**Kick-off: light-up toy robot with claws**

Our brand needs a floor robot for children aged three and up. The toy rolls by itself, turns away from whatever blocks it, lights up and plays a tune. It has two arms with claws that a child can pose. There is no remote control. A contract manufacturer will make 100,000 a year.

**Use**
- Rolls at 0.15 to 0.3 m/s on smooth hard floors.
- Light shows in the eyes, on the belly and on each side.
- The arms stay where they are put, with a 10 g object such as a pencil in a claw.

**Size**
- At most 210 mm high, and 300 mm across with the arms spread.
- At most 300 g with cells.

**Power**
- 4.5 V from AA cells (at most 14.5 by 50.5 mm each), about 2 W in play, 3 hours a set.
- Reversed cells or a held wheel must not overheat anything.
- The battery compartment opens only with a tool, and its fastener can't get lost.

**Rough handling, without breakage**
- 50 N down on the head.
- 20 N sideways on the head, with the body held.
- 30 N pull on a claw, along the forearm.
- 30 N push on the belly light, and the same on one eye.

**Rules**
- EN 71-1, EN IEC 62115 and ASTM F963.

**Making**
- The manufacturer builds sub-assemblies on separate benches and joins them by hand. It must be impossible to connect one in another's place.
- Factory price: $9 without cells. Show me which choices you make for its sake.

Processes and suppliers are open.

## Design

## What a wall, a child and a bench ask

The robot must notice a wall, turn and go on. It must also survive being leaned on, and go together by hand without adjustment. Two watts at 4.5 V is 0.44 A, so three AA cells in series fit the supply.

| Question | Option | At the brief's limits | Result |
|---|---|---|---|
| Turning away | Two motors and a bump switch | A second motor of 25 × 20 × 15 mm, more gears, a driver and a sensor | Loses on the $9 aim |
| | One motor through a swivelling wheel carrier | The block itself causes the turn | Chosen |
| Cells | In the base | 23.6 mm is left behind the carrier's well; three cells side by side need 43.5 mm | Doesn't fit |
| | Level in the back | Bay 56.7 × 45.2 × 15.1 mm | Chosen, though it raises the weight |
| Holding a pose | ABS faces clamped by screws | Grip depends on each screw | Loses |
| | Squeezed O-rings | A 1 mm cord in a 0.8 mm gap still has 10% squeeze if the gap grows 0.1 mm | Chosen |

## One motor that rolls and steers

A 130-size motor drives an upright shaft through 10:32, 10:36 and 10:40, or 46:1. On the shaft's lower end, a 24-tooth crown drives a 16-tooth pinion on the axle. The axle lies in a carrier that is free to turn about the shaft.

At 7,000 rpm the shaft turns at 152 rpm and the axle at 228 rpm. On 20 mm tyres that is 0.24 m/s.

On a clear floor the tyres' grip keeps the carrier straight. When the body is blocked, shaft torque T pushes the tyres forward (radius 10 mm) and also twists the carrier (tyres 9.9 mm off centre). The harder-loaded tyre carries T/2 × (1/15 + 1/9.9) and slips at half the pair's grip. With the whole 2.7 N of weight on the pair and a friction of 1, that happens at 16 mN·m. Spinning both tyres straight would take 40 mN·m, so the carrier swings first and no clutch is needed.

## Torque, axis by axis

| Axis | Asked | Available |
|---|---|---|
| Axle | 5% drag: 0.05 × 2.7 N × 10 mm = 1.4 mN·m | 16 × 16/24 = 11 mN·m rated |
| Carrier swivel | at most 16 mN·m | 0.7 × 46 × 0.5 = 16 mN·m rated, 53 stalled |
| Shoulder swing, lift | 0.1 N × 77 mm, plus the arm: about 11 mN·m | O-rings; lift estimated at 40 mN·m or more |
| Elbow | 0.1 N × 48 mm, plus the forearm: about 6 mN·m | two O-rings; estimate 25 or more |
| Wrist | 0.1 N × 9 mm = 0.9 mN·m | O-ring; estimate 20 or more |

The 2 mm axle runs in two ribs of the carrier. With the carrier straight, 26/37 of 50 N on the head reaches the drive tyres, or 17.6 N each. With a 4 mm lever to the rib, the axle sees 17.6 × 4 / 0.785 = 90 MPa, which is modest for steel. With the carrier turned sideways, one tyre takes an estimated fifth more.

## Keeping a tall toy upright

The axle stands 12 mm ahead of the body's seam. Two 12 mm support wheels stand 25 mm behind it, 49.4 mm apart. At a bump the body would pitch over the tyres, so two stubs hang 15 mm ahead of the axle, 1 mm off the floor. They touch after about 3.5 degrees.

## Arms that fold before they break

From the middle, the arm runs 46 mm to the lift pivot, 29 to the elbow, 33 to the wrist and 23.3 to the claw's tips. The span is 263 mm. The shoulder swings all round, the lift goes 65 degrees each way, the elbow 94.5 each way, and the wrist turns without a stop. An elbow that gives both ways folds under a frontal push.

Bosses and seams bottom before the rings are over-squeezed, so screw torque doesn't set the friction. A 30 N pull loads the claw's 4.4 mm peg to 30/15.2 = 2 MPa. With the elbow at a right angle it also bends the upper arm, whose slotted tongue sees 30 × 22.6 / 55 = 12 MPa.

## Four lights that can be pressed

Four LEDs light the eyes, two the belly and one each side dome. The belly lens stands on two sleeves, and its rim bears on the carrier's well. The eye lens adds two legs that stand on the rear half of the head, because a push on one eye lands 14.8 mm off its centreline sleeves. A 28 mm speaker sounds through 19 holes in the back of the head.

## Two shells that trap everything

Front and rear shells meet at one seam and close on the neck, shoulders, domes and base. Four screws from behind hold them. The neck has a groove round the body's top plate and a key against turning. A 20 N side push gives 20 × 34 / 418 = 1.6 MPa in the neck, with both halves joined. The body's 1.1 mm top plate takes that moment too, and its stress must still be worked out.

At 100,000 a year, moulding pays for every plastic piece. It asks for even walls (1.1 mm in the shells), faces that lean from the seam, and cored bosses.

| Pieces | Material | Process |
|---|---|---|
| Shells, head, arms, claws, base, gearbox, carrier, door, visor | ABS | injection moulding |
| Eye and belly lenses, side domes | ABS, transparent grades | injection moulding |
| Six gears and pinions | acetal | injection moulding |
| Drive and support wheels | PP | injection moulding |
| Tyres | TPE | injection moulding |
| Upright shaft, axle, wheel pins | steel C10C | cold-formed wire, knurled |
| Battery terminals and bridges | steel DC01, nickel-plated | stamping |
| Contact springs | stainless steel 304 | coiling |
| Three boards | FR4 | etched and populated |

Motor, speaker, switch, dome LEDs, O-rings, gear pins, screws, the door's insert and clip, sockets, plugs and cells are bought.

## Wires that can't be swapped

The main board sits in the chest. Its sockets have 2, 3, 4 and 8 poles, for back, belly, head and base, so no two plugs can be swapped. A short plug can still enter a longer socket, but then another plug finds no place, and the mistake shows before the cells go in. The brief rules out even that, so before release the four pairs must change to a type whose plugs enter only their own sockets. What that adds to the price is still open. The model still has the old pairs, whose longer sockets let a short plug in. Sixteen wires run inside the body. Four of them go up the neck, whose narrowest bore is 18 mm, and none crosses a moving joint.

The slide switch under the base cuts the supply. The main board has protection against reversed cells, and the motor has a resettable fuse of its own; both are still to be drawn. One reversed cell among three gets past the protection and is charged, so the plus contacts must be recessed to refuse a flat end.

## Building and opening it

1. Base: fit switch and gearbox tray, push the carrier up from below, and press the output gear on while the shaft stands on an anvil. Add gears, motor and lid, then the axle and the carrier's lid from below, the support wheels and the dome LEDs.
2. Build head, arms and back on their own benches.
3. Into the front shell go belly lens, boards, base, domes, head and arms.
4. Push in the plugs, the back's last, and screw the back on.
5. Fit the cells, hook in the door and tighten its captive screw.

Four screws open the body. The cells' leads are long enough for the back to lie beside it.

## Check against the brief

| Target | Verdict |
|---|---|
| 210 mm high | met: 190 mm to the head's top, 193 mm with the arms raised |
| 300 mm across | met: 263 mm |
| 300 g | to be tested; estimate about 270 g |
| 0.15 to 0.3 m/s | to be tested; 0.24 m/s calculated on 3.9 V, 0.28 on 4.5 V |
| Turns away when blocked | to be tested |
| Lights in four places | to be tested; the eye and belly LEDs aren't in the model yet |
| Tune | to be tested |
| Arms hold 10 g | to be tested |
| 4.5 V from AA cells | met: 3 × 1.5 V; 14.5 mm cells at 15 mm pitch, 4.4 mm left for the spring |
| 2 W, 3 hours | to be tested; needs 0.44 A × 3 h = 1.3 Ah |
| Reversed cells, held wheel | to be tested, once contacts and motor cut-off are changed |
| Tool-only door, captive fastener | met: cross-recess screw, whose 4.5 mm clip can't pass the door's 2.8 mm hole |
| Five handling loads | to be tested; the stresses worked above are low, but top plate, lift pivot and lenses need sums |
| Safety standards | to be tested |
| No wrong connections | missed: no two plugs can be swapped, but a short one can enter a longer socket |
| 100,000 a year | moulded and stamped pieces suit it |
| $9 | not costed, and needs a quote before release; served by the single motor and the lack of sensors |

These weak spots remain:
- The cells sit 74 mm up over a narrow track, so the toy tips more easily than one with cells in its base. A tilt test must show if the support wheels have to stand wider.
- The stubs' 1 mm clearance rules out rugs and door sills.
- The axle's bearing ribs are only 1.1 mm thick and may wear early; they need thicker bosses unless a life test clears them.
- The motor's fuse holds 0.2 A, and the motor may draw up to that, so hard running could trip it. Below 1.3 V a cell, a stalled motor may not trip it and makes up to 1.1 W. The main board needs a timed cut-off instead.
- The pressed output gear makes the carrier awkward to replace.

design.py (build123d, millimetres) builds the pieces and their assembly, and ends with product, the parts list, where each made piece names the folder of its shop programs. Its other words: bodies: what moves as one, the first standing still; joins: how the copies of a body hold; joints: a tree, each at 0 in the pose drawn; flexible: thin and springy; stops: copies that meet at the end of a range; couples: gears, screws, belts and cables; rolls: how it runs on the floor; cables: drawn only; order: each copy with the way it comes from, and how far; show: about six seconds of the product at work; along: threaded on before the wire is fixed; yearly: how many are made in a year; spec: the ratings, loads, sizes and flows of such a product; turn: leaves its place by turning; drives: what moves each axis; tools: tool points with their payload. Part 1 of 3:

FILE: design.py
"""Light-up bump-and-go toy robot with claws: one motor for travel and steering, four lit zones, arms posed by hand.

Shells, lenses and arm pieces lie as in their moulds: X across, Y up, Z toward the front, the seam at Z = 0.
The base and the drive stand as in the toy.
"""

import math
from functools import cache

from build123d import *


# Mouldings and screws
WALL = 1.1  # head and body shells
THIN, STOUT = 1.1, 1.5  # forearms and drive; shoulders and upper arms
DRAFT, PIN_DRAFT, SEAM_DRAFT = 1, 0.5, 1.5
SHUT_OFF = 3  # the lean of faces on which a mould's halves shut
VESTIGE = 0.6  # room for what is left of a gate
CORNER_R, ROOT_R = WALL / 2, 0.3  # inside corners between walls; roots of ribs and bosses, and corners beside a seat
PLAY, ROOM = 0.2, 0.15  # running fits, on the diameter; seats, a side
TIGHT = 0.06  # press fits, on the diameter
LEAD, LEAD_L = 0.4, 1.2  # lead-ins at the seams: depth and length
LIP_H, LIP_OUT, LIP_IN = 1, 0.6, 1.02  # locating lip: height, and its faces from the outside
LIP_MIDDLE = (LIP_OUT + LIP_IN) / 2
SCREW_L, SPIGOT, SEAT = 8, 0.7, 1.2  # screw length; a boss enters its well by SPIGOT, whose floor is SEAT thick
SMALL = dict(d=2.3, pilot=1.8, clear=2.5, boss=4.6, well=4.9, head=4.4, head_h=1.9)  # tapping screw 2.3
LARGE = dict(d=2.6, pilot=2.05, clear=2.8, boss=5.2, well=5.5, head=4.9, head_h=2.15)  # tapping screw 2.6

# Body: height, half width, depth before and behind the seam
TRUNK = [(5, 36.6, 37.7, 41), (20, 38.6, 39.6, 42), (38, 40.3, 40.8, 43), (54, 41, 41, 43), (62, 41, 39.6, 43), (72, 40.7, 35.2, 43), (84, 39.9, 32, 42.5), (100, 37.3, 28.6, 40.5), (114, 34.3, 25.6, 34), (128, 30.8, 22, 24)]
TRUNK_FULL = 4  # 2 would be an ellipse
HEM, TOP, TOP_R, LEVEL_DRAFT = 7, 127, 2, 0.6
BACK = 34  # the flat back
HIP_X, HIP_LOW, HIP_TOP, HIP_DEPTH = 43.4, 44, 70.5, 17
BUTTON_Y, BUTTON_D, BUTTON_H, BUTTON_BALL, BUTTON_SEAM = 76, 13.6, 2.4, 18, 0.6
BADGE_Y, BADGE_D = 94, 7.5
OBLONG_Y, OBLONG, OBLONG_KEY = 113.3, (15.4, 5), (10, 3.2)
BELLY_LOW, BELLY_TOP, BELLY_LOW_W, BELLY_TOP_W = 24.3, 59, 28, 39.6
LENSLETS, LENSLET_H = [(53, 4, 7.4), (43, 4, 6.8), (33, 5, 5)], 0.7  # rows: height, count, pitch
BELLY_SUNK, BELLY_T, BELLY_RIM_Z = 0.8, 1.4, 33  # the lens's face below the skin, its wall, and the end of the rim behind it
BODY_SCREWS = [(x * s, y, z) for x, y, z in ((14, 114, 11), (27.5, 20, 20)) for s in (1, -1)]  # X, Y, and Z of the boss's end
LEDGE_W, LEDGE, BEARER = 36, {1: 34, -1: 29}, 30.2  # ledges under the base and bearers on its corners
BASE_SCREWS = [(s * 23.8, 14.8, 24) for s in (1, -1)]  # they hold the base in the front shell: X, Y, and Z of the boss's end

# Side domes
DOME_X, DOME_Y, DOME_LEAN, DOME_R = 42, 29, 11, 22
DOME_BALL, DOME_APEX, DOME_H, DOME_WALL = 58, -12, 11.9, 1  # its face is a sphere whose apex lies below the middle
RIM_R, RIM_OUT, RIM_IN, RIM_LOW = 23.4, -1.3, -2.3, -11  # the rim that the shells trap
RIM_FLAT = RIM_R + 0.2 - VESTIGE  # its flat for the gate
ARCH_R, ARCH_GAP = 25, 9
DOME_LED = (32.6, -9, DOME_Y)

# Head, about its own middle
HEAD_Z, HEAD = 160, (44, 30, 27)  # half width, half height, half depth
HEAD_FULL = 2.5
NAPE, NAPE_Y, NAPE_LOW = (27.5, 17.5, 20), -20, -32.7
NECK_R, NECK_WAIST, NECK_KEY, NECK_WALL = 12.5, 10.5, 3, 1.5
TEMPLE_X, TEMPLE_H, TEMPLE_Y, TEMPLE_DEPTH = 35.5, 7, 1.5, 0.4
EYE_X, EYE_Y, EYE_OUT, EYE_IN, EYE_BRIDGE = 14.8, 3, 8.5, 6.3, 1.7
GOGGLES = [(4.7, 10.7), (7.6, 15.6), (22.5, 14.4), (29.3, 9), (32.5, 1.2), (32.5, -2.8), (29, -10.2), (22, -15.4), (7.6, -15.6), (4.5, -9.8)]
BORDER = 1.4  # the lit edge round the visor
VISOR_STUDS, STUD_D = [(0, EYE_Y + 4.5), (0, EYE_Y - 4.5)], 2.2
VISOR_GATE, GATE_W, GATE_LAP = (BORDER + 0.1 - GOGGLES[4][0], EYE_Y - 0.8), 2, 0.8  # it laps under one end of the visor
EYE_BOSSES, EYE_BOARD_Z = [(0, 19), (0, -13)], 10
LEG_X, LEG_W = 32.4, 8  # the legs on which the eye lens's ends stand
HEAD_SCREWS = [(19, -18, 8), (-19, -18, 8)]
SPEAKER_Y, SPEAKER_Z, GRILLE, GRILLE_D = -2, -21.5, [(5.2, 6), (10.2, 12)], 2.2

# Arms
SHOULDER_Z, LIFT_X, UPPER_ARM, FOREARM, CLAW_X = 111.5, 46, 29, 33, 14.6
SHOULDER_ROOT, SHOULDER_H, SHOULDER_T, NOSE_X, NOSE_R = 30, 12.9, 7.2, 44.8, 10.9
DRUM_R, DRUM_END = 13.55, 33  # the round root that turns in the body's side
PLATE_X, PLATE_T, PEG_D, FLANGE_D, FLANGE_T = 21, 1.5, 9, 13, 1.5  # the inner swing bearing
DRUM_PLAY, SHELF_T = 0.3, 1.4  # the outer one: the drum lies on a shelf and between two ribs
TOP_RIB_X, TOP_RIB_H = NECK_R + 0.5, 4.5  # ribs under the top, beside the neck
SWING_RING, LIFT_RING, JOINT_RING = (PEG_D, 1.5), (5, 1.5), (4.5, 1)  # O-rings that brake swing, lift, and elbow and wrist: bore and cord
SWING_GAP, LIFT_GAP, JOINT_GAP = 1.15, 1.2, 0.8  # their rooms, in which they are squeezed by a fifth
MARK_OUT, MARK_IN = 9.5, 6.5
PIVOT_D, PIVOT_SPIGOT, CHEEK_D = 5, 0.6, 8.4
TONGUE_W, TONGUE_T, TONGUE_SLOT, TONGUE_R = 11, 6.6, 3.4, 0.8  # R: the fillet at its root
LIFT_LIMIT, ELBOW_LIMIT = 65, 94.5  # each way from straight
UPPER_START, UPPER_W, UPPER_T, KNUCKLE_D, ELBOW_PIN = 10.7, 12.8, 10.5, 11.2, 4.4
FORE_W, WRIST_W, FORE_T, FORE_BEND, EAR, EAR_BOSS = 19.4, 16.8, 13.5, 12, 4.4, 0.6
PANEL_X, PANEL_W = 17, 7
FORE_SCREWS, FORE_SCREW_END, RIB = [(10.1, 0), (24, 0)], -2, 0.9
WRIST_WALL, WRIST_D, MUSHROOM_D = 2, 4.4, 7.4
CUFF_D, CUFF_T, CLAW_R, CLAW_WALL, CLAW_T, CLAW_MOUTH = 13.5, 2.2, 10.85, 4, 14, 52
CLAW_GROOVE, CLAW_WEB = 1.7, 2
POSE = {1: dict(swing=-2, lift=58, elbow=33, wrist=10), -1: dict(swing=20, lift=32, elbow=26, wrist=20)}  # by the side of x

# Battery bay for three AA cells (IEC LR6: 14.5 x 50.5 at most)
BAY_Y, CELL_PITCH, CELL_Z, CELL_D, CELL_L = 74.4, 15, -25.1, 14.3, 50.3
BAY_FLOOR, BAY_H, BAY_WALL = -17.8, 45.2, 1.1
STRIP, CONTACT_W, CONTACT_H, KEEP_H = 0.4, 10, 14.4, 12.5  # KEEP_H: of the lips that keep the contacts
COLLAR_D, COLLAR_H, FLARE_D = 3.7, 1, 4.3  # the collar's bore, its height, and its rim as flared
RAMP_W, RAMP_L, RAMP_END, RAMP_RISE = 4, 3.4, 2.8, 17  # a lanced tongue that lifts the plus cap onto the collar
TAG_W, TAG_FOLD, TAG_R, TAG_HOLE = 3, 3.6, 0.2, 1.2
SPRING_D, SPRING_WIRE, SPRING_L, SPRING_FREE, SPRING_COILS = 5, 0.5, 4.6, 8, 4
CONTACT_X = (COLLAR_H + CELL_L + SPRING_L) / 2
DOOR_W, DOOR_H, DOOR_T, DOOR_TABS, DOOR_TAB_W, DOOR_TAB_H = 58.8, 49, WALL, (-15, 15), 7, 1.4
DOOR_SCREW, DOOR_SEAT = (0, BAY_Y + 30), -31.7
CAPTIVE = dict(d=2.5, pitch=0.45, length=6, neck=1.9, neck_l=2.4, head=5, head_h=2.1)  # the door's necked M2.5 screw
KEEPER_D, KEEPER_T, INSERT_D, INSERT_L = 4.5, 0.5, 3.5, 4  # the DIN 6799 1.9 clip on its neck, and its M2.5 insert
WIRE_CLIP = (0, BAY_Y)  # two pegs behind the bay, between which the cells' leads are pressed
WIRE_D, SUPPLY_WIRE_D = 0.9, 1.3  # over the insulation: 28 AWG, and 26 AWG for the cells' leads, which the pegs pinch

# Boards
BOARD_T = 1
BELLY_BOARD, BELLY_BOARD_Y, BELLY_BOARD_Z, BELLY_HOLE_X, BELLY_LED_X = (55, 10), 45, 26.5, 24, 6.5
MAIN_BOARD, MAIN_BOARD_Y, MAIN_BOARD_Z, MAIN_HOLE_X = (48, 34), 79, 20, 20
SOCKETS = dict(belly=(-16, 13), head=(0, 13), drive=(6, -12), supply=(-16, -12))  # one for each sub-assembly
POLES = dict(belly=3, head=4, drive=8, supply=2)
LEADS = dict(  # the socket of each pair of wires, and the poles of its plus and its minus
    supply=("supply", 1, 2), belly=("belly", 1, 3), eyes=("head", 2, 1), speaker=("head", 3, 4),
    switch=("drive", 2, 1), motor=("drive", 3, 4), right_dome=("drive", 5, 6), left_dome=("drive", 7, 8),
)
PH_PITCH, PH_ENDS, PH_W, PH_H, PH_MATED = 2, 3.9, 4.5, 6, 8  # JST PH; ENDS: what a socket is longer than its row of pins

# Base and carrier
BASE_Z, BASE_T, BASE_X, BASE_EAR = 8.5, 1.2, 34.9, 1.5
BASE_TOP = BASE_Z + BASE_T
STUB_X, STUB_Y, STUB_D, STUB_LOW = 24.7, -27, 6, 1
SWIVEL_Y = -12
CARRIER_R, CARRIER_LOW, CARRIER_RIM, CARRIER_ROOF = 19, 2.3, 8, 20.8
JOURNAL_D, THRUST_D, THRUST_Z, CARRIER_SCREW_Y, AXLE_RIB_X = 7, 10, 23, 12.4, 13.3
WELL_R, WELL_TOP = 20, 25
ROOF_WINDOW = (12.4, 40, 125, 10)  # where the tray's floor closes the well: radius, start, sweep and width
SHAFT_D, POINT, AXLE_L, UPRIGHT_Z, UPRIGHT_L, PIN_L = 2, 0.2, 31, 13.5, 18.5, 12
TYRE_D, TYRE_W, TYRE_BORE, RIM_D, WHEEL_X = 20, 4.4, 15.6, 16, 7.7
AXLE_Z = TYRE_D / 2
IDLER_X, IDLER_Y, IDLER_D, IDLER_W, LUG_T = STUB_X, 25, 12, 6, 2.7  # support wheels
SWITCH_Y, SWITCH, SWITCH_LEVER, SWITCH_TRAVEL, SWITCH_PITCH = 13.2, (12.7, 6.9, 8), (4, 3, 4), 4, 4.7

# Gearbox, about the swivel's axis
MODULE, PRESSURE, BACKLASH, SHIFT = 0.5, 20, 0.12, 0.3
PINION_T, FIRST_T, SECOND_T, OUTPUT_T, CROWN_T, AXLE_T = 10, 32, 36, 40, 24, 16
SECOND_WAY, CLOSER = 143, 0.1  # the spur centres stand closer by the play that load opens in the bores
CROWN_OUT = {FIRST_T: 0.8, CROWN_T: 1.2}  # how far face teeth reach beyond their pitch circle
TRAY = [(-21.7, -12.8), (10, -12.8), (20.7, -4), (20.7, 7.3), (28.8, 7.3), (28.8, 30.7), (17.5, 30.7), (17.5, 39.3), (6.5, 39.3), (6.5, 30.7), (-21.7, 30.7)]
TRAY_POSTS, TRAY_BOSS = [(-16, -7), (15, 0)], (12, 33.8)
MOTOR_X, MOTOR_Z, CRADLES = 2.6, 37, (11, 21.7)
MOTOR_D, MOTOR_FLATS, MOTOR_L, MOTOR_BOSS, MOTOR_TAG = 20.1, 15.1, 25, 6.1, 6.6  # motor 130
OUTPUT_Z, SECOND_Z, FIRST_Z, PIN_Z, FACE, HUB_D = 27.7, 27.3, 29.9, 25.9, 2, 4.4
PINION_X, PINION_L, AXLE_GEAR_X, AXLE_GEAR_L = 0.3, 4, 4.4, 2.9
RATIO = FIRST_T / PINION_T * SECOND_T / PINION_T * OUTPUT_T / PINION_T  # motor to upright shaft
MOTOR_RATED, MOTOR_STALL, MOTOR_RPM, EFFICIENCY = 0.0007, 0.0023, 7000, 0.5  # N m and speed on 3.9 V, which part-used cells leave behind the fuses


STANDING = Plane.XZ.location  # stands a shell up, facing the front
FLIP = Rot(180, 0, 0)


def slope(angle):
    return math.tan(math.radians(angle))


def polar(r, angle):
    return r * math.cos(math.radians(angle)), r * math.sin(math.radians(angle))


def post(at, z0, z1, d, draft=PIN_DRAFT):
    """A boss or core pin along Z: d across at z0, narrowing toward z1 by the draft."""
    plane, length = Plane((*at[:2], z0), x_dir=(1, 0, 0), z_dir=(0, 0, z1 - z0)), abs(z1 - z0)
    return Solid.make_cone(d / 2, d / 2 - length * slope(draft), length, plane) if draft else Solid.make_cylinder(d / 2, length, plane)


def drawn(outline, z0, z1, draft=0):
    """An outline drawn from z0 to z1, narrowing by the draft."""
    with BuildPart() as prism:
        extrude(Pos(0, 0, z0) * outline, abs(z1 - z0), dir=(0, 0, math.copysign(1, z1 - z0)), taper=draft)
    return prism.part


def block(x0, x1, y0, y1, z0, z1, draft=0, r=0):
    """A rib, pad or pocket: its sizes hold at z0."""
    with BuildSketch() as outline:
        with Locations(((x0 + x1) / 2, (y0 + y1) / 2)):
            RectangleRounded(abs(x1 - x0), abs(y1 - y0), r) if r else Rectangle(abs(x1 - x0), abs(y1 - y0))
    return drawn(outline.sketch, z0, z1, draft)


def turned(points, axis=Axis.Z):
    """A solid of revolution through (radius, distance along the axis)."""
    plane = Plane(axis.position, z_dir=axis.direction)
    profile = Face(Wire.make_polygon([plane.from_local_coords((r, 0, h)) for r, h in points]))
    return Solid.revolve(profile, 360, axis)


def rod(start, way, length, d):
    return Solid.make_cylinder(d / 2, length, Plane(start, z_dir=way))


def bar(corners, start, way):
    """A straight bar whose end face has these corners, about start."""
    return Solid.extrude(Face(Wire.make_polygon([Vector(start) + Vector(p) for p in corners])), way)


def inside_corners(part, *heights):
    """The edges in which two faces meet in a sharp inside corner; with heights, those that lie level at one of them."""
    sides, found = {}, ShapeList()
    for face in part.faces():
        for edge in face.edges():
            sides.setdefault(edge, []).append((face, edge))
    for (first, edge), (second, _) in (both for both in sides.values() if len(both) == 2):
        level_with = not heights or any(all(abs((edge @ t).Z - z) < 0.005 for t in (0, 0.3, 1)) for z in heights)
        if level_with and first.normal_at(edge @ 0.5).cross(second.normal_at(edge @ 0.5)).dot(edge % 0.5) < -0.3:
            found.append(edge)
    return found


def rooted(feature, floor, r=ROOT_R):
    """A rib, boss or wall as it stands on a flat floor at that Z, with its root rounded."""
    ground = half_space(-1 if feature.center().Z > floor else 1, floor)
    both = ground + feature
    return both.fillet(r, inside_corners(both, floor)) - ground


def lead_in(face, inward, d, span, side):
    """Chamfers on one face of a half bearing about X, along the seam and round the bore: they squeeze an O-ring or guide a flange as the halves close."""
    out, deep = face - inward * LEAD / 2, face + inward * LEAD
    along = bar([(out, 0, 0), (deep, 0, 0), (out, 0, side * 1.5 * LEAD_L)], (0, -span / 2, 0), (0, span, 0))
    return [along, turned([(0, out), (d / 2 + LEAD * 1.2, out), (d / 2 - LEAD * 0.3, deep), (0, deep)], Axis.X)]


def half_space(side, at=0):
    return block(-100, 100, -100, 200, at, at + side * 100)


def well(screw, at, end, far):
    """The tube through which a screw reaches a boss whose end lies at Z = end."""
    return post(at, end + SPIGOT, far, screw["well"] + 2, -PIN_DRAFT)


def well_bores(screw, at, end, far):
    """Its hollows: the room for head and driver, the clearance hole and the socket for the boss."""
    return [post(at, end - SEAT, far, screw["well"], -PIN_DRAFT), post(at, end + 0.1, end - SEAT - 0.1, screw["clear"], 0), post(at, end, end + SPIGOT + 0.2, screw["boss"] + 0.15, -8)]


def well_middle(screw, at, end, far):
    """The middle of its wall and floor, where the mould parts."""
    return post(at, end - SEAT / 2, far, screw["well"] + 1, -PIN_DRAFT)


def sleeve_bores(bosses, end):
    """Where a lens slips over the bosses of its board."""
    return [post(at, end - 1, 45, SMALL["boss"] + 2 * ROOM, -0.7) for at in bosses]


def pilot(screw, at, mouth, floor):
    """A cored pilot hole with its lead-in."""
    r, way = screw["pilot"] / 2, math.copysign(1, floor - mouth)
    points = [(0, mouth - way * 0.05), (r + 0.35, mouth - way * 0.05), (r + 0.03, mouth + way * 0.4), (r + 0.03 - abs(floor - mouth) * slope(PIN_DRAFT), floor), (0, floor)]
    return Pos(*at[:2]) * turned(points)


# ---------------------------------------------------------------- body


def trunk_row(y):
    """Half width and both depths at height y, on curves that never overshoot the rows."""
    k = min(max(sum(row[0] <= y for row in TRUNK) - 1, 0), len(TRUNK) - 2)
    step = TRUNK[k + 1][0] - TRUNK[k][0]
    t, sizes = (y - TRUNK[k][0]) / step, []
    for i in (1, 2, 3):
        rates = [(b[i] - a[i]) / (b[0] - a[0]) for a, b in zip(TRUNK, TRUNK[1:])]
        rates = [rates[0], *(2 * p * q / (p + q) if p * q > 0 else 0 for p, q in zip(rates, rates[1:])), rates[-1]]
        sizes.append((1 + 2 * t) * (1 - t) ** 2 * TRUNK[k][i] + t * (1 - t) ** 2 * step * rates[k] + t * t * (3 - 2 * t) * TRUNK[k + 1][i] + t * t * (t - 1) * step * rates[k + 1])
    return sizes


def trunk_section(y, side, inset):
    """Half a level section: a full oval that leans in from the seam."""
    w, front, rear = (size - inset * math.hypot(1, (above - below) / 2) for size, above, below in zip(trunk_row(y), trunk_row(y + 1), trunk_row(y - 1)))
    depth, points = front if side > 0 else rear, []
    for angle in (0, 18, 32, 45, 58, 72, 90, 108, 122, 135, 148, 162, 180):
        c, s = polar(1, angle)
        r = (abs(c) ** TRUNK_FULL + abs(s) ** TRUNK_FULL) ** (-1 / TRUNK_FULL)
        points.append(Vector(r * c * (w - r * s * depth * slope(SEAM_DRAFT)), y, side * r * s * depth))
    ways = [Vector(-slope(SEAM_DRAFT), 0, way * side) * depth * math.radians(1) for way in (1, -1)]
    curve = Edge.make_spline(points, ways, parameters=[0, 18, 33, 47, 61, 76, 94, 112, 127, 141, 155, 170, 188], scale=False)
    return Wire([curve, Edge.make_line(points[-1], points[0])])


def level(y, side, way):
    """All that lies above (way 1) or below (-1) a level face at y, which draws in from the seam."""
    return Plane((0, y, 0), x_dir=(1, 0, 0), z_dir=(0, way, side * slope(LEVEL_DRAFT))) * Solid.make_box(200, 200, 60, Plane((-100, -100, 0)))


@cache
def trunk(side, inset=0):
    """The front (side 1) or rear half of the body as a solid, set in from its skin."""
    low, high = TRUNK[0][0], TRUNK[-1][0]
    with BuildPart() as half:
        add(Solid.make_loft([trunk_section(low + (high - low) * k / 20, side, inset) for k in range(21)]))
        add(level(TOP - inset, side, 1), mode=Mode.SUBTRACT)
        if not inset:
            fillet(half.faces().sort_by(Axis.Y)[-1].edges().filter_by(lambda e: abs(e.center().Z) > 1), TOP_R)
        if side < 0:
            add(half_space(-1, inset - BACK), mode=Mode.SUBTRACT)
    return half.part


def seam(solid, z0, z1):
    """A half's outline at the seam, drawn from z0 to z1."""
    face = solid.faces().filter_by(Plane.XY).sort_by(lambda f: abs(f.center().Z))[0]
    return Solid.extrude(Pos(0, 0, z0) * face, (0, 0, z1 - z0))


def surface(solid, x, y):
    """Z of a front half's skin."""
    return max(point.Z for point, _ in solid.find_intersection_points(Axis((x, y, 0), (0, 0, 1))))


@cache
def hip(side, inset=0):
    with BuildPart() as panel:
        add(block(inset - HIP_X, HIP_X - inset, DOME_Y + ARCH_R + inset if inset else HIP_LOW, HIP_TOP - inset, 0, side * (HIP_DEPTH - inset), 2, 3 - inset))
        fillet(panel.faces().sort_by(Axis.Z)[-1 if side > 0 else 0].edges(), 2.2 - inset)
    return panel.part


def dome_seat(side):
    """Where a side dome lies in the shells."""
    out, down = polar(1, DOME_LEAN)
    return Plane((side * DOME_X, DOME_Y, 0), x_dir=(0, 0, -side), z_dir=(side * out, -down, 0)).location


@cache
def arch_bore():
    """The opening for a dome, with the flared groove for its rim."""
    r = DOME_R + 0.15
    with BuildPart() as bore:
        add(turned([(0, RIM_IN - LEAD), (r - 0.2, RIM_IN - LEAD), (RIM_R + 0.2, RIM_IN - 0.1), (RIM_R + 0.2, RIM_OUT + 0.1), (r - 0.2, RIM_OUT + LEAD), (0, RIM_OUT + LEAD)]))
        split(bisect_by=Plane((0, RIM_LOW - 0.2, 0), z_dir=(0, 1, 0)))
        add(post((0, 0), -12, 3, 2 * r, 0))
    return bore.part


def side_openings(side):
    """What is open at the seam: domes, shoulders, shoulder bearings and neck."""
    tools = [rod((0, TOP - 4, 0), (0, 1, 0), 6, 2 * NECK_WAIST + 0.3)]
    for s in (1, -1):
        tools += [dome_seat(s) * arch_bore(), block(s * 30, s * 45, 0, 12, -side, side * ARCH_GAP, DRAFT)]
        tools += [rod((s * (PLATE_X + PLATE_T + 0.3), SHOULDER_Z, 0), (s, 0, 0), 18, 2 * DRUM_R + DRUM_PLAY), rod((s * (PLATE_X - 1), SHOULDER_Z, 0), (s, 0, 0), 4, PEG_D + PLAY)]
        for face, inward in ((PLATE_X, s), (PLATE_X + PLATE_T, -s)):
            tools += [Pos(0, SHOULDER_Z) * cut for cut in lead_in(s * face, inward, PEG_D + PLAY, FLANGE_D + 1, side)]
    return tools + ([block(-NECK_KEY / 2 - 0.1, NECK_KEY / 2 + 0.1, TOP - 4, TOP + 2, NECK_WAIST - 1, NECK_R)] if side > 0 else [])


def guide(x0, x1, face, away, start, side):
    """A ledge (away -1) or bearer (1) for the base, with a lead-in toward the seam."""
    back, grow = face + away * WALL, away * 10 * slope(LEVEL_DRAFT)
    corners = [(face + away * 1.5 * LEAD, 0), (face, LEAD_L), (face, 10), (back + grow, 10), (back, 0)]
    return bar([(0, y, side * z) for y, z in corners], (x0, 0, side * start), (x1 - x0, 0, 0))


def body_room(side, inset=WALL):
    """The room in a shell, rounded under the top and along the flat back."""
    room = trunk(side, inset)
    return room.fillet(TOP_R - WALL, room.edges().filter_by(lambda e: abs(e.center().Z) > 1 and e.center().Y > HEM))


def body_lip_zone(margin):
    """The body's lip keeps a margin from the rounded corners above the shoulders."""
    return block(-50, 50, 0, SHOULDER_Z, 1, -2) + block(margin - SHOULDER_ROOT, SHOULDER_ROOT - margin, 0, TOP, 1, -2)


@cache
def body_half(side):
    """What both shells have: skin, hip panels, dome arches, a closed bearing box for each shoulder, and the ledges that trap the base."""
    shelf = SHOULDER_Z - DRUM_R - SHELF_T
    with BuildPart() as arch:
        add(turned([(0, -9), (ARCH_R, -9), (ARCH_R - 0.3, -0.5), (DOME_R + 0.15, 0), (0, 0)]))
    with BuildPart() as shell:
        add(trunk(side))
        add(hip(side))
        add([dome_seat(s) * arch.part for s in (1, -1)])
        add(half_space(-side), mode=Mode.SUBTRACT)
        add(body_room(side), mode=Mode.SUBTRACT)
        for s in (1, -1):
            box = block(s * PLATE_X, s * 50, shelf, TOP + 9, 0, side * 40, -PIN_DRAFT, CORNER_R + SHELF_T)
            box -= block(s * (PLATE_X + PLATE_T), s * 60, shelf + SHELF_T, TOP + 20, 0, side * 40, PIN_DRAFT, 1)
            drum_rib = block(s * (PLATE_X + 0.3), s * 40, SHOULDER_Z - RIB / 2, SHOULDER_Z + RIB / 2, side * DRUM_R / 2, side * 40, -PIN_DRAFT)
            top_rib = block(s * TOP_RIB_X, s * (TOP_RIB_X + RIB), TOP - TOP_RIB_H, TOP, side * 2, side * 40, -PIN_DRAFT)
            for rib in (box, drum_rib, top_rib):
                add(rib & trunk(side, WALL / 2))
            fillet(inside_corners(shell).filter_by(lambda e: e.center().Y > HIP_TOP + 1), ROOT_R if side > 0 else CORNER_R)  # smaller behind the chest, against sink
            add(guide(s * (LEDGE_W / 2 - 2), s * 40, BASE_TOP + 0.06, 1, BEARER, side) & trunk(side, WALL / 2))
        add(guide(-LEDGE_W / 2, LEDGE_W / 2, BASE_Z - PLAY, -1, LEDGE[side], side) & trunk(side, WALL / 2))
        if side > 0:
            add((seam(trunk(1, LIP_OUT), 0.5, -LIP_H) - seam(trunk(1, LIP_IN), 1, -2)) & body_lip_zone(2))
        else:
            add((seam(trunk(1, LIP_OUT - 0.1), 1, -LIP_H - 0.2) - seam(trunk(1, WALL + 0.3), 2, -2)) & body_lip_zone(1.5), mode=Mode.SUBTRACT)
        add(hip(side, WALL), mode=Mode.SUBTRACT)
        add(block(-HIP_X, HIP_X, DOME_Y + ARCH_R + 0.7, HIP_TOP - WALL + 0.3, 0, -2) if side > 0 else half_space(1), mode=Mode.SUBTRACT)
        for tool in side_openings(side):
            add(tool, mode=Mode.SUBTRACT)
        add(level(HEM, side, -1), mode=Mode.SUBTRACT)
    return shell.part


@cache
def belly_outline(grow=0):
    with BuildSketch() as window:
        Polygon((-BELLY_LOW_W / 2, BELLY_LOW), (BELLY_LOW_W / 2, BELLY_LOW), (BELLY_TOP_W / 2, BELLY_TOP), (-BELLY_TOP_W / 2, BELLY_TOP), align=None)
        low, high = window.vertices().group_by(Axis.Y)
        fillet(low, 2.6)
        fillet(window.vertices().group_by(Axis.Y)[-1], 4.2)
        if grow:
            offset(amount=grow)
    return window.sketch


def button(inset):
    """The ball whose cap is the round boss on the chest."""
    r = BUTTON_BALL
    above, here, below = (trunk_row(BUTTON_Y + dy)[1] for dy in (4, 0, -4))
    normal = Vector(0, (below - above) / 8, 1).normalized()
    centre = Vector(0, BUTTON_Y, here) - normal * (r - BUTTON_H)
    return Solid.make_sphere(r - inset, Plane(centre, x_dir=(0, 0, -1), z_dir=(1, 0, 0))) & post((0, BUTTON_Y), here - 7, here + 7, BUTTON_D - 2 * inset, 0)


BELLY_BOSSES = [(s * BELLY_HOLE_X, BELLY_BOARD_Y) for s in (1, -1)]
MAIN_BOSSES = [(s * MAIN_HOLE_X, MAIN_BOARD_Y) for s in (1, -1)]
FRONT_BOSSES = [(LARGE, at, at[2]) for at in BODY_SCREWS] + [(SMALL, at, BELLY_BOARD_Z) for at in BELLY_BOSSES] + [(SMALL, at, MAIN_BOARD_Z) for at in MAIN_BOSSES] + [(SMALL, at, at[2]) for at in BASE_SCREWS]


def boss_roots(shell, bosses):
    """The corners in which screw bosses or wells stand on a shell."""
    return inside_corners(shell).filter_by(lambda e: any(all(math.dist(tuple(e @ t)[:2], at[:2]) < screw["well"] / 2 + 1.5 for t in (0, 0.5, 1)) for screw, at, _ in bosses))


def make_body_front():
    with BuildSketch() as oblong:
        with Locations((0, OBLONG_Y)):
            SlotOverall(*OBLONG)
    with BuildSketch() as raised:
        with Locations((0, OBLONG_Y)):
            RectangleRounded(*OBLONG_KEY, 0.8)
    with BuildSketch() as badge:
        with Locations((0, BADGE_Y)):
            Circle(BADGE_D / 2)
    with BuildPart() as front:
        add(body_half(1))
        add(drawn(belly_outline(), 30, 45), mode=Mode.SUBTRACT)
        add(post((0, BUTTON_Y), 20, 45, BUTTON_D + 2 * BUTTON_SEAM, 0) - trunk(1, 0.3), mode=Mode.SUBTRACT)
        add(button(0) - trunk(1, WALL / 2))
        add(button(WALL), mode=Mode.SUBTRACT)
        add(drawn(oblong.sketch, 20, 40) - trunk(1, 0.4), mode=Mode.SUBTRACT)
        add((drawn(raised.sketch, 20, 40) & trunk(1, -1)) - trunk(1, WALL / 2))
        add((drawn(badge.sketch, 20, 40) & trunk(1, -0.4)) - trunk(1, WALL / 2))
        add([post(at, end, 45, screw["boss"], -PIN_DRAFT) & trunk(1, WALL / 2) for screw, at, end in FRONT_BOSSES])
        fillet(boss_roots(front, FRONT_BOSSES), ROOT_R)
        add([pilot(screw, at, end, surface(trunk(1, WALL), *at[:2]) - 0.6) for screw, at, end in FRONT_BOSSES], mode=Mode.SUBTRACT)
    return front.part


def bay(grow, z0, z1):
    """The battery bay, grown by a wall, and rounded along its floor; its ends stay square for the contacts."""
    x, y = CONTACT_X + STRIP + grow, BAY_H / 2 + grow
    box = block(-x, x, BAY_Y - y, BAY_Y + y, z0, z1, -LEVEL_DRAFT)
    return box.fillet(CORNER_R + grow, box.edges().group_by(Axis.Z)[-1].filter_by(Axis.X))


@cache
def door_outline(grow=0):
    with BuildSketch() as outline:
        with Locations((0, BAY_Y)):
            RectangleRounded(DOOR_W + 2 * grow, DOOR_H + 2 * grow, 2 + grow)
        with Locations((DOOR_SCREW[0], DOOR_SCREW[1] - 4)):
            SlotCenterToCenter(8, 9 + 2 * grow, rotation=90)
    return outline.sketch


KEEPER_FLOOR = DOOR_SEAT + SEAT + KEEPER_T  # the clip fills its pocket, so that the door bears through it on the insert
INSERT_FLOOR = KEEPER_FLOOR + INSERT_L + 1.5
CONTACTS = {"Terminal": [(1, CELL_PITCH), (-1, -CELL_PITCH)], "Bridge": [(-1, CELL_PITCH / 2), (1, -CELL_PITCH / 2)]}  # end of the bay, height in it


def tab_slot(x):
    """Where a tab of the door goes: the room behind the back wall, and the window to it, which leans where the mould's halves meet."""
    edge, high, half = BAY_Y - DOOR_H / 2 - 0.2, 3, DOOR_TAB_W / 2 + 0.3
    mouth = half + high * slope(SHUT_OFF)
    behind = block(x - half, x + half, edge - 2.8, edge + 0.5, WALL - BACK, WALL - BACK + high)
    return [behind, block(x - mouth, x + mouth, edge, BAY_Y - BAY_H / 2 + 1, WALL - BACK, WALL - BACK + high, SHUT_OFF)]


def make_body_rear():
    """Bay."""
    sill, plate, limit = DOOR_T - BACK, CONTACT_X + STRIP, trunk(-1, WALL / 2) + half_space(1)
    floor, pad, step = WALL - BACK, sill + BAY_WALL, DOOR_SEAT + 2 * SEAT  # the inner faces of the back, of the door's recess, and of its screw's
    with BuildPart() as inside:
        add(rooted(drawn(door_outline(1.4), floor, pad), floor, CORNER_R))
        add(rooted(bay(BAY_WALL, BAY_FLOOR + BAY_WALL, pad), pad, CORNER_R))
        add(rooted(post(DOOR_SCREW, pad, step, 10.6, 0), pad))
        add(rooted(post(DOOR_SCREW, INSERT_FLOOR + SEAT, step, 2 * INSERT_D + 0.3, -PIN_DRAFT), step, CORNER_R))
        add([post((WIRE_CLIP[0], WIRE_CLIP[1] + s * 1.7), BAY_FLOOR + 0.5, BAY_FLOOR + BAY_WALL + 3.5, 2.4, DRAFT) for s in (1, -1)])
        add(limit, mode=Mode.INTERSECT)
    with BuildPart() as room:
        add(bay(0, BAY_FLOOR, -BACK - 1))
        for dy in (-CELL_PITCH / 2, CELL_PITCH / 2):  # ribs between the cells
            add(rooted(block(-plate + 6, plate - 6, BAY_Y + dy - 0.6, BAY_Y + dy + 0.6, BAY_FLOOR, BAY_FLOOR - 4, DRAFT), BAY_FLOOR), mode=Mode.SUBTRACT)
        for s in (1, -1):  # lips that keep the contacts, and slope up to the mouth so that a cell slides past
            edges = [-BAY_H / 2 - 1, -CELL_PITCH - CONTACT_W / 2 + 1, CONTACT_W / 2 - 1, CELL_PITCH - CONTACT_W / 2 + 1, CELL_PITCH + CONTACT_W / 2 - 1, BAY_H / 2 + 1]
            for a, b in zip(edges[::2], edges[1::2]):
                slant = bar([(s * (CONTACT_X - 2), 0, 2 - KEEP_H), (s * (plate + 1), 0, -KEEP_H - 4), (s * (CONTACT_X - 2), 0, -KEEP_H - 4)], (0, BAY_Y - BAY_H, BAY_FLOOR), (0, 2 * BAY_H, 0))
                add(block(s * (CONTACT_X - 1.25), s * (plate + 1), BAY_Y + s * a, BAY_Y + s * b, BAY_FLOOR, BAY_FLOOR - KEEP_H - 2, PIN_DRAFT) - slant, mode=Mode.SUBTRACT)
        for name, places in CONTACTS.items():
            half = (CONTACT_W + (CELL_PITCH if name == "Bridge" else 0)) / 2 + ROOM
            for s, dy in places:
                add(block(s * (CONTACT_X - PLAY), s * plate, BAY_Y + dy - half, BAY_Y + dy + half, BAY_FLOOR, BAY_FLOOR - CONTACT_H - 1, -LEVEL_DRAFT))
    with BuildPart() as rear:
        add(body_half(-1))
        for at in BODY_SCREWS:
            tube = well(LARGE, at, at[2], -BACK)
            add((rooted(tube, floor, CORNER_R) if at[1] < BAY_Y else tube) & limit)
        fillet(boss_roots(rear, [(LARGE, at, at[2]) for at in BODY_SCREWS if at[1] > BAY_Y]), CORNER_R)
        add(inside.part)
        add(room.part, mode=Mode.SUBTRACT)
        add(drawn(door_outline(0.2), sill, -BACK - 1), mode=Mode.SUBTRACT)
        add(post(DOOR_SCREW, DOOR_SEAT + SEAT, -BACK, 8.2, 0), mode=Mode.SUBTRACT)
        add(post(DOOR_SCREW, KEEPER_FLOOR, -BACK, KEEPER_D + 0.7, 0), mode=Mode.SUBTRACT)
        r = INSERT_D / 2
        add(Pos(*DOOR_SCREW) * turned([(0, KEEPER_FLOOR), (r + 0.3, KEEPER_FLOOR), (r, KEEPER_FLOOR + 0.3), (r, KEEPER_FLOOR + INSERT_L), (r - 0.3, KEEPER_FLOOR + INSERT_L), (r - 0.35, INSERT_FLOOR), (0, INSERT_FLOOR)]), mode=Mode.SUBTRACT)
        for x in DOOR_TABS:
            add(tab_slot(x), mode=Mode.SUBTRACT)
        for s, dy in CONTACTS["Terminal"] + CONTACTS["Bridge"]:  # ways for the tags
            add(block(s * (plate - 1.2), s * plate, BAY_Y + dy - TAG_W / 2 - 0.3, BAY_Y + dy + TAG_W / 2 + 0.3, BAY_FLOOR, BAY_FLOOR + 2), mode=Mode.SUBTRACT)
        for at in BODY_SCREWS:
            add(well_bores(LARGE, at, at[2], -BACK - 1), mode=Mode.SUBTRACT)
    return rear.part


def make_battery_door():
    """Its screw is held in it by a steel clip, and lifts it as it comes out."""
    inner, low = DOOR_T - BACK, BAY_Y - DOOR_H / 2
    with BuildPart() as door:
        add(drawn(door_outline(), inner, -BACK, DRAFT))
        add(post(DOOR_SCREW, inner, DOOR_SEAT + SEAT, 7.8, 3))
        for x in DOOR_TABS:
            add(block(x - DOOR_TAB_W / 2, x + DOOR_TAB_W / 2, low, low + 2.6, inner, inner + DOOR_TAB_H))
            add(block(x - DOOR_TAB_W / 2, x + DOOR_TAB_W / 2, low - 2, low + 1, WALL - BACK + ROOM, inner + DOOR_TAB_H))
        for dy in (-CELL_PITCH / 2, CELL_PITCH / 2):
            add(block(-22, 22, BAY_Y + dy - 0.5, BAY_Y + dy + 0.5, inner, inner + 2.5, DRAFT))
        fillet(inside_corners(door, inner).filter_by(lambda e: abs(e.center().Y - BAY_Y) < CELL_PITCH), ROOT_R)
        add(post(DOOR_SCREW, DOOR_SEAT, -BACK - 1, LARGE["well"], -DRAFT), mode=Mode.SUBTRACT)
        add(post(DOOR_SCREW, DOOR_SEAT - 1, DOOR_SEAT + 2, LARGE["clear"], 0), mode=Mode.SUBTRACT)
    return door.part


CONTACT_LOW = CELL_Z - BAY_FLOOR
TAG_BEND = CONTACT_LOW - BAY_WALL  # where a tag comes out behind the bay's floor
TAG_END = TAG_BEND - math.pi / 2 * (TAG_R + STRIP / 2) - TAG_FOLD
TAG_EYE = 1.6  # from the tag's end to its hole


def contact_outline(width, end):
    """Corners of a contact, about the cell's axis; it stands on the bay's floor at -Y, and its tag runs on to end."""
    low, high = CONTACT_LOW, CONTACT_LOW + CONTACT_H
    right = [(TAG_W / 2, end), (TAG_W / 2, low), (width / 2 - 0.6, low), (width / 2, low + 0.6), (width / 2, high - 0.6), (width / 2 - 0.6, high)]
    return right + [(-x, y) for x, y in right[::-1]]


def collar(flared):
    """Drawn straight in the die, 0.1 over the spring's bore, and flared to 0.3 over it behind the end coil once that is on."""
    inner, outer = COLLAR_D / 2, (COLLAR_D + STRIP) / 2
    if not flared:
        return turned([(inner, 0), (outer, 0), (outer, STRIP + COLLAR_H), (inner, STRIP + COLLAR_H)])
    knee, top, rim = STRIP + SPRING_WIRE + 0.1, STRIP + COLLAR_H, FLARE_D / 2
    return turned([(inner, 0), (outer, 0), (outer, knee), (rim, top - 0.1), (rim, top), (rim - STRIP / 2, top), (inner, knee)])


def contact(width, collars, eye, fitted=True):
    """A plate with a collar for each cell, which holds the spring or meets the plus cap, and a ramp that leads up to it; its tag is folded behind the bay."""
    root, (run, rise) = RAMP_END + RAMP_L, polar(1, RAMP_RISE)
    knee, thick = STRIP / 2 * slope(RAMP_RISE / 2), Vector(0, rise, run) * STRIP / 2
    tip = Vector(0, -run, rise) * RAMP_L
    ramp = [(0, 0.2, -STRIP / 2), (0, -knee, -STRIP / 2), tip - thick, tip + thick, (0, knee, STRIP / 2), (0, 0.2, STRIP / 2)]
    with BuildPart() as plate:
        with BuildSketch():
            Polygon(*contact_outline(width, TAG_BEND if fitted else TAG_END), align=None)
            with Locations(*[(x, 0) for x in collars]):
                Circle(COLLAR_D / 2, mode=Mode.SUBTRACT)
            with Locations(*[(x, root - RAMP_L / 2) for x in collars]):
                Rectangle(RAMP_W, RAMP_L, mode=Mode.SUBTRACT)
            if eye and not fitted:
                with Locations((0, TAG_END + TAG_EYE)):
                    Circle(TAG_HOLE / 2, mode=Mode.SUBTRACT)
        extrude(amount=STRIP)
        if fitted:
            revolve(plate.faces().sort_by(Axis.Y)[0], Axis((0, TAG_BEND, -TAG_R), (1, 0, 0)), 90)
            extrude(plate.faces().sort_by(Axis.Z)[0], TAG_FOLD)
            if eye:
                add(rod((0, TAG_BEND, TAG_EYE - TAG_R - TAG_FOLD), (0, -1, 0), 1, TAG_HOLE), mode=Mode.SUBTRACT)
        for x in collars:
            add(Pos(x, 0) * collar(fitted))
            add(bar(ramp, (x - RAMP_W / 2 + 0.02, root, STRIP / 2), (RAMP_W - 0.04, 0, 0)))
    return plate.part


TERMINAL, BRIDGE = (CONTACT_W, [0], True), (CONTACT_W + CELL_PITCH, [-CELL_PITCH / 2, CELL_PITCH / 2], False)


def make_terminal():
    return contact(*TERMINAL)


def make_bridge():
    return contact(*BRIDGE)


def make_contact_spring():
    with BuildPart() as spring:
        with BuildSketch():
            Circle(SPRING_D / 2)
            Circle(SPRING_D / 2 - SPRING_WIRE, mode=Mode.SUBTRACT)
        extrude(amount=SPRING_L)
        add(Pos(0, 0, -STRIP) * collar(True), mode=Mode.SUBTRACT)  # the collar opens its first turn
    return spring.part


def make_belly_lens():
    """Its lenslets lie below the skin. A rim behind the flange leads a blow to both sleeves, and its lower side rests on the base's well."""
    behind, back = WALL + ROOM, BELLY_SUNK + BELLY_T
    with BuildSketch() as flange:
        add(belly_outline(2.4))
        with Locations((0, BELLY_BOARD_Y)):
            SlotCenterToCenter(2 * BELLY_HOLE_X, 8.4)
    spots = [((k - (count - 1) / 2) * pitch, y, pitch - 0.8) for y, count, pitch in LENSLETS for k in range(count)]
    rim = drawn(belly_outline(1.8), BELLY_RIM_Z, 45, -PIN_DRAFT) - drawn(belly_outline(0.7), BELLY_RIM_Z - 1, 45, PIN_DRAFT)
    with BuildPart() as sleeves:
        for x, y in BELLY_BOSSES:
            add([post((x, y), BELLY_BOARD_Z, 45, 6.9, -DRAFT), *[block(x, x / 2, y + dy - 0.55, y + dy + 0.55, BELLY_RIM_Z, 45, -PIN_DRAFT) for dy in (-2.2, 2.2)]])
        add(drawn(belly_outline(1.2), BELLY_RIM_Z - 1, 45), mode=Mode.SUBTRACT)
        add(trunk(1, behind + 0.6), mode=Mode.INTERSECT)
    with BuildPart() as lens:
        add((drawn(flange.sketch, 30, 45) & trunk(1, behind)) - trunk(1, back + 0.3))
        add((drawn(belly_outline(-0.1), 30, 45) & trunk(1, BELLY_SUNK)) - trunk(1, behind + 0.6))
        add(rim & trunk(1, behind + 0.6))
        fillet(inside_corners(lens).filter_by(lambda e: e.length > 2), ROOT_R)
        pane = drawn(belly_outline(-1.3), 30, 45) & trunk(1, back)
        add(pane.fillet(CORNER_R, pane.faces().sort_by(Axis.Z)[-1].edges()), mode=Mode.SUBTRACT)
        for x, y, d in spots:
            z, r = surface(trunk(1, BELLY_SUNK), x, y), (d * d / 4 + LENSLET_H**2) / (2 * LENSLET_H)
            add(Solid.make_sphere(r, Plane((x, y, z + LENSLET_H - r), x_dir=(0, 0, -1), z_dir=(1, 0, 0))) & half_space(1, z - 0.5))
        add(sleeves.part)
        add(sleeve_bores(BELLY_BOSSES, BELLY_BOARD_Z), mode=Mode.SUBTRACT)
    return lens.part


def dome_cup(inset):
    with BuildPart() as cup:
        add(post((0, 0), RIM_IN - inset, DOME_H + 1, 2 * (DOME_R - inset), SEAM_DRAFT))
        add(Solid.make_sphere(DOME_BALL - inset, Plane((0, DOME_APEX, DOME_H - DOME_BALL), x_dir=(0, 0, -1), z_dir=(1, 0, 0))), mode=Mode.INTERSECT)
    return cup.part


def make_side_dome():
    r, ball = DOME_BALL - DOME_WALL, Vector(0, DOME_APEX, DOME_H - DOME_BALL)
    spots = [(0, 0)] + [polar(radius, 360 * k / count) for radius, count in ((7, 6), (14, 12)) for k in range(count)]
    with BuildPart() as dome:
        add(post((0, 0), RIM_IN, RIM_OUT, 2 * RIM_R, 0))
        split(bisect_by=Plane((0, RIM_LOW, 0), z_dir=(0, 1, 0)))
        split(bisect_by=Plane.YZ.offset(RIM_FLAT), keep=Keep.BOTTOM)
        add(dome_cup(0))
        add(dome_cup(DOME_WALL), mode=Mode.SUBTRACT)
        fillet(inside_corners(dome).filter_by(lambda e: e.center().Z > RIM_OUT + 0.1), CORNER_R)
        for x, y in spots:  # lenslets on the inside
            way = Vector(x, y - DOME_APEX, math.sqrt(r**2 - x**2 - (y - DOME_APEX) ** 2)).normalized()
            add(Solid.make_sphere(6, Plane(ball + way * (r + 5.4), z_dir=way), -90, -56))
    return dome.part


# ---------------------------------------------------------------- head


@cache
def egg(sizes, side, inset=0):
    """Half of a full ellipsoid that leans in from the seam, set in from its skin."""
    a, b, depth = (size - inset for size in sizes)
    with BuildPart() as half:
        for angle in (0, 9, 18, 27, 36, 45, 54, 62, 70, 78, 86):
            c, s = polar(1, angle)
            r = (c**HEAD_FULL + s**HEAD_FULL) ** (-1 / HEAD_FULL)
            size = r * c * (1 - r * s * depth * slope(SEAM_DRAFT) / b)
            with BuildSketch(Plane.XY.offset(side * r * s * depth)):
                Ellipse(a * size, b * size)
        loft()
    return half.part


def skull(side, inset=0):
    return egg(HEAD, side, inset)


@cache
def nape(inset=0):
    return Pos(0, NAPE_Y) * egg(NAPE, -1, inset) - level(NAPE_LOW + inset, -1, -1)


def neck(inset=0):
    """The neck, with the flared groove that takes the body's top."""
    top, under = TOP - HEAD_Z + 0.05, TOP - HEAD_Z - WALL - 0.2
    if inset:
        return turned([(0, under - 3), (NECK_WAIST - inset, under - 3), (NECK_WAIST - inset, top + inset), (NECK_R - inset, top + inset + 0.1), (NECK_R - inset, -20), (0, -20)], Axis.Y)
    return turned([(0, under - 1.6), (NECK_R, under - 1.3), (NECK_R, under - LEAD), (NECK_R - 0.8, under - 0.03), (NECK_WAIST, under), (NECK_WAIST, top), (NECK_R - 0.8, top + 0.03), (NECK_R, top + LEAD), (NECK_R, -21), (0, -21)], Axis.Y)


@cache
def goggles(grow=0):
    right, left = ([(s * x, y + EYE_Y) for x, y in GOGGLES] for s in (1, -1))
    with BuildSketch() as outline:
        with BuildLine():
            Polyline(*left[2::-1], *right[:3])
            Polyline(*left[7:], *right[:6:-1])
            for corners in (right, left):
                ThreePointArc(*corners[2:5])
                Line(*corners[4:6])
                ThreePointArc(*corners[5:8])
        make_face()
        if grow:
            offset(amount=grow)
    return outline.sketch


@cache
def eye_rings(grow=0):
    with BuildSketch() as rings:
        with Locations((EYE_X, EYE_Y), (-EYE_X, EYE_Y)):
            Circle(EYE_OUT + grow)
            Circle(EYE_IN - grow, mode=Mode.SUBTRACT)
            Rectangle(2 * EYE_OUT + 2, EYE_BRIDGE - 2 * grow, mode=Mode.SUBTRACT)
    return rings.sketch


def lip_zone(margin):
    """The head's lip runs round the crown and along the cheeks, and keeps a margin from temples and nape."""
    return block(-50, 50, NAPE_Y + 2 + margin, 50, 1, -2) - block(-50, 50, TEMPLE_Y - TEMPLE_H / 2 - margin, TEMPLE_Y + TEMPLE_H / 2 + margin, 1, -2)


@cache
def head_half(side):
    with BuildPart() as shell:
        add(skull(side))
        add(neck() & half_space(side))
        if side < 0:
            add(nape())
        for s in (1, -1):
            band = block(s * TEMPLE_X, s * 50, TEMPLE_Y - TEMPLE_H / 2, TEMPLE_Y + TEMPLE_H / 2, 0, side * 30, -DRAFT)
            add(band - skull(side, TEMPLE_DEPTH), mode=Mode.SUBTRACT)
        add(skull(side, WALL), mode=Mode.SUBTRACT)
        for s in (1, -1):  # the wall is made up behind each band
            backing = block(s * (TEMPLE_X - 1), s * 50, TEMPLE_Y - TEMPLE_H / 2 - 1, TEMPLE_Y + TEMPLE_H / 2 + 1, 0, side * 30)
            add((backing & skull(side, WALL - 0.3)) - skull(side, WALL + TEMPLE_DEPTH))
        if side > 0:
            add((seam(skull(1, LIP_OUT), 0.5, -LIP_H) - seam(skull(1, LIP_IN), 1, -2)) & lip_zone(2))
        else:
            add(seam(skull(1, LIP_OUT - 0.1), 1, -LIP_H - 0.2) & lip_zone(1.5), mode=Mode.SUBTRACT)
            add(nape(WALL), mode=Mode.SUBTRACT)
        add(neck(NECK_WALL), mode=Mode.SUBTRACT)
    return shell.part


HEAD_BOSSES = [(at, EYE_BOARD_Z) for at in EYE_BOSSES] + [(at, at[2]) for at in HEAD_SCREWS]
TOP_WELL_END = EYE_BOARD_Z - BOARD_T

def make_head_front():
    with BuildPart() as front:
        add(head_half(1))
        add(block(-NECK_KEY / 2, NECK_KEY / 2, TOP - HEAD_Z - WALL - 0.8, TOP - HEAD_Z + 0.3, NECK_WAIST - 0.6, NECK_R - 0.3))  # key
        add(drawn(goggles(), 10, 30), mode=Mode.SUBTRACT)
        add([post(at, end, 30, SMALL["boss"], -PIN_DRAFT) & skull(1, WALL / 2) for at, end in HEAD_BOSSES])
        add([pilot(SMALL, at, end, surface(skull(1, WALL), *at[:2]) - 0.8) for at, end in HEAD_BOSSES], mode=Mode.SUBTRACT)
    return front.part


def sound_holes():
    places = [(0, 0)] + [polar(radius, 90 + 360 * k / count) for radius, count in GRILLE for k in range(count)]
    return [post((x, y + SPEAKER_Y), SPEAKER_Z - 0.5, -30, GRILLE_D, -DRAFT) for x, y in places]


def make_head_rear():
    """Speaker seat, sound holes."""
    at, top = (0, SPEAKER_Y), EYE_BOSSES[0]
    with BuildPart() as inside:
        add(post(at, SPEAKER_Z + 2.5, -30, SPEAKER_D + 2.6, -DRAFT))
        add(post(at, SPEAKER_Z, 0, SPEAKER_D + 0.2, -DRAFT), mode=Mode.SUBTRACT)
        add(post(at, SPEAKER_Z, -30, SPEAKER_D - 2.4, DRAFT), mode=Mode.SUBTRACT)
        add([well(SMALL, place, place[2], -30) for place in HEAD_SCREWS])
        add(well(SMALL, top, TOP_WELL_END - SPIGOT, -30))
        add(skull(-1, WALL / 2) + half_space(1), mode=Mode.INTERSECT)
    with BuildPart() as rear:
        add(head_half(-1))
        add([block(s * (LEG_X - 1.5), s * 50, EYE_Y - 0.6, EYE_Y + 0.6, 0, -30, -PIN_DRAFT) & skull(-1, WALL) for s in (1, -1)])
        fillet(inside_corners(rear).filter_by(lambda e: abs(e.center().Y - EYE_Y) < 1 and abs(e.center().X) > LEG_X - 2), ROOT_R)
        add(inside.part)
        wells = [(SMALL, top, TOP_WELL_END), *[(SMALL, place, place[2]) for place in HEAD_SCREWS]]
        ring = inside_corners(rear).filter_by(lambda e: abs(math.dist(tuple(e @ 0.5)[:2], at) - SPEAKER_D / 2) < 2 and abs(e.center().Z - SPEAKER_Z) > 0.1)
        fillet(boss_roots(rear, wells) + ring, ROOT_R)
        add(sound_holes(), mode=Mode.SUBTRACT)
        for place in HEAD_SCREWS:
            add(well_bores(SMALL, place, place[2], -30), mode=Mode.SUBTRACT)
        add(well_bores(SMALL, top, TOP_WELL_END, -30)[:2], mode=Mode.SUBTRACT)
    return rear.part


LENS_FACE, LENS_BACK = WALL + ROOM, WALL + ROOM + THIN


def gate_window():
    """Room in the eye lens for what is left of the gate under the visor."""
    x, y = VISOR_GATE
    return block(x - VESTIGE, x + GATE_LAP + VESTIGE, y - GATE_W / 2 - VESTIGE, y + GATE_W / 2 + VESTIGE, 10, 30, r=0.5) & skull(1, LENS_FACE - 0.05)


def make_eye_lens():
    """A milky red plate behind the visor, whose ridges come through it as the lit border and the eye rings. It stands on two sleeves and two legs."""
    with BuildSketch() as flange:
        add(goggles(1.7))
        with Locations((0, EYE_Y)):
            SlotCenterToCenter(EYE_BOSSES[0][1] - EYE_BOSSES[1][1], 8.6, rotation=90)
            Rectangle(16, 33)
    with BuildSketch() as ridges:
        add(goggles(-0.1))
        add(goggles(-BORDER), mode=Mode.SUBTRACT)
        add(eye_rings())
    with BuildPart() as lens:
        add((drawn(flange.sketch, 10, 30, DRAFT) & skull(1, LENS_FACE)) - skull(1, LENS_BACK))
        add((drawn(ridges.sketch, 5, 30) & skull(1, 0.15)) - skull(1, LENS_FACE + 0.6))
        add([post(at, EYE_BOARD_Z, 30, 6.9, -DRAFT) & skull(1, LENS_FACE + 0.6) for at in EYE_BOSSES])
        add([block(s * (LEG_X - 0.55), s * (LEG_X + 0.55), EYE_Y - LEG_W / 2, EYE_Y + LEG_W / 2, 0.05, 30, -PIN_DRAFT) & skull(1, LENS_FACE + 0.6) for s in (1, -1)])
        add(sleeve_bores(EYE_BOSSES, EYE_BOARD_Z), mode=Mode.SUBTRACT)
        add([post(at, 20, 30, STUD_D + 0.15, 0) for at in VISOR_STUDS], mode=Mode.SUBTRACT)
        add(gate_window(), mode=Mode.SUBTRACT)
    return lens.part


def visor(staked):
    """The black mask, with its studs as moulded or as heat-staked behind the eye lens."""
    head_d, head_h = 1.7 * STUD_D, 0.9
    with BuildSketch() as outline:
        add(goggles(-BORDER - 0.1))
        add(eye_rings(0.1), mode=Mode.SUBTRACT)
    with BuildPart() as mask:
        add((drawn(outline.sketch, 5, 30) & skull(1, 0.2)) - skull(1, LENS_FACE - 0.03))
        for at in VISOR_STUDS:
            behind = surface(skull(1, LENS_BACK), *at) - 0.05
            add(post(at, behind + 2, behind - (0 if staked else head_h * (head_d / STUD_D) ** 2), STUD_D, 0))
            if staked:
                add(post(at, behind, behind - head_h, head_d, 0))
    return mask.part


def make_visor():
    return visor(True)


# ---------------------------------------------------------------- arms


@cache
def shoulder_block(side, inset=0):
    root, nose = SHOULDER_ROOT, NOSE_R - inset
    x, y = polar(nose, 75)
    with BuildPart() as half:
        with BuildSketch():
            with BuildLine():
                round_end = ThreePointArc((NOSE_X + x, -y), (NOSE_X + nose, 0), (NOSE_X + x, y))
                TangentArc(round_end @ 1, (root, SHOULDER_H - inset), tangent=round_end % 1)
                TangentArc(round_end @ 0, (root, inset - SHOULDER_H), tangent=-(round_end % 0))
                Line((root, SHOULDER_H - inset), (root, inset - SHOULDER_H))
            make_face()
        extrude(amount=side * (SHOULDER_T - inset), taper=3)
        fillet(half.faces().sort_by(Axis.Z)[-1 if side > 0 else 0].edges().filter_by(GeomType.CIRCLE), 3.2 - inset)
    return half.part


def shoulder_drum(hollow=False):
    """Drum, peg and flange about the swing axis, or the room in them."""
    start, root = PLATE_X - 0.04, PLATE_X + PLATE_T + SWING_GAP
    if hollow:
        bore, room = PEG_D / 2 - STOUT, DRUM_R - THIN
        return turned([(0, start - 3), (bore, start - 3), (bore, root + STOUT), (room, root + STOUT + 0.2), (room, DRUM_END - STOUT - 0.3), (0, DRUM_END - STOUT + 0.3)], Axis.X)
    flange = [(0, start - FLANGE_T - 0.1), (FLANGE_D / 2, start - FLANGE_T), (FLANGE_D / 2, start - LEAD), (FLANGE_D / 2 - 0.6, start - 0.03), (PEG_D / 2, start)]
    return turned([*flange, (PEG_D / 2, root), (DRUM_R, root + 0.4), (DRUM_R, DRUM_END - 0.3), (0, DRUM_END + 0.3)], Axis.X)


def shoulder_slot(side):
    """The slot whose ends stop the upper arm."""
    with BuildSketch() as slot:
        with Locations((LIFT_X, 0)):
            Polygon((0, 0), *[polar(20, LIFT_LIMIT * k) for k in (-1, -0.5, 0, 0.5, 1)], align=None)
            for s in (1, -1):
                Rectangle(20, TONGUE_W + 0.04, rotation=s * LIFT_LIMIT, align=(Align.MIN, Align.CENTER))
    return drawn(slot.sketch, -side, side * (TONGUE_T / 2 + 0.15))


def shoulder_half(side):
    with BuildPart() as half:
        add(shoulder_block(side))
        add(shoulder_drum() & half_space(side))
        add([shoulder_block(side, STOUT), shoulder_drum(hollow=True)], mode=Mode.SUBTRACT)
        add(shoulder_slot(side), mode=Mode.SUBTRACT)
    return half.part


REAR_CHEEK = -TONGUE_T / 2 - PLAY
SHOULDER_SCREW_END, LIFT_RING_Z = REAR_CHEEK - PIVOT_SPIGOT, REAR_CHEEK + LIFT_GAP / 2
PIVOT_END = PIVOT_D - 2 * (TONGUE_T / 2 - SHOULDER_SCREW_END) * slope(PIN_DRAFT)


def make_shoulder_front():
    at, cheek, end = (LIFT_X, 0), TONGUE_T / 2, SHOULDER_SCREW_END
    with BuildPart() as front:
        add(shoulder_half(1))
        add(post(at, cheek, SHOULDER_T - 0.5, CHEEK_D, -PIN_DRAFT))
        add(Pos(*at) * turned([(0, end), (PIVOT_END / 2 - 0.3, end), (PIVOT_END / 2, end + 0.3), (PIVOT_D / 2, cheek), (0, cheek)]))
        add(pilot(SMALL, at, end, SHOULDER_T - THIN), mode=Mode.SUBTRACT)
        add(Pos(*at) * turned([(MARK_IN / 2, SHOULDER_T - 0.8), (MARK_OUT / 2, SHOULDER_T - 0.8), (MARK_OUT / 2 - 0.1, SHOULDER_T + 0.8), (MARK_IN / 2 + 0.1, SHOULDER_T + 0.8)]))
    return front.part
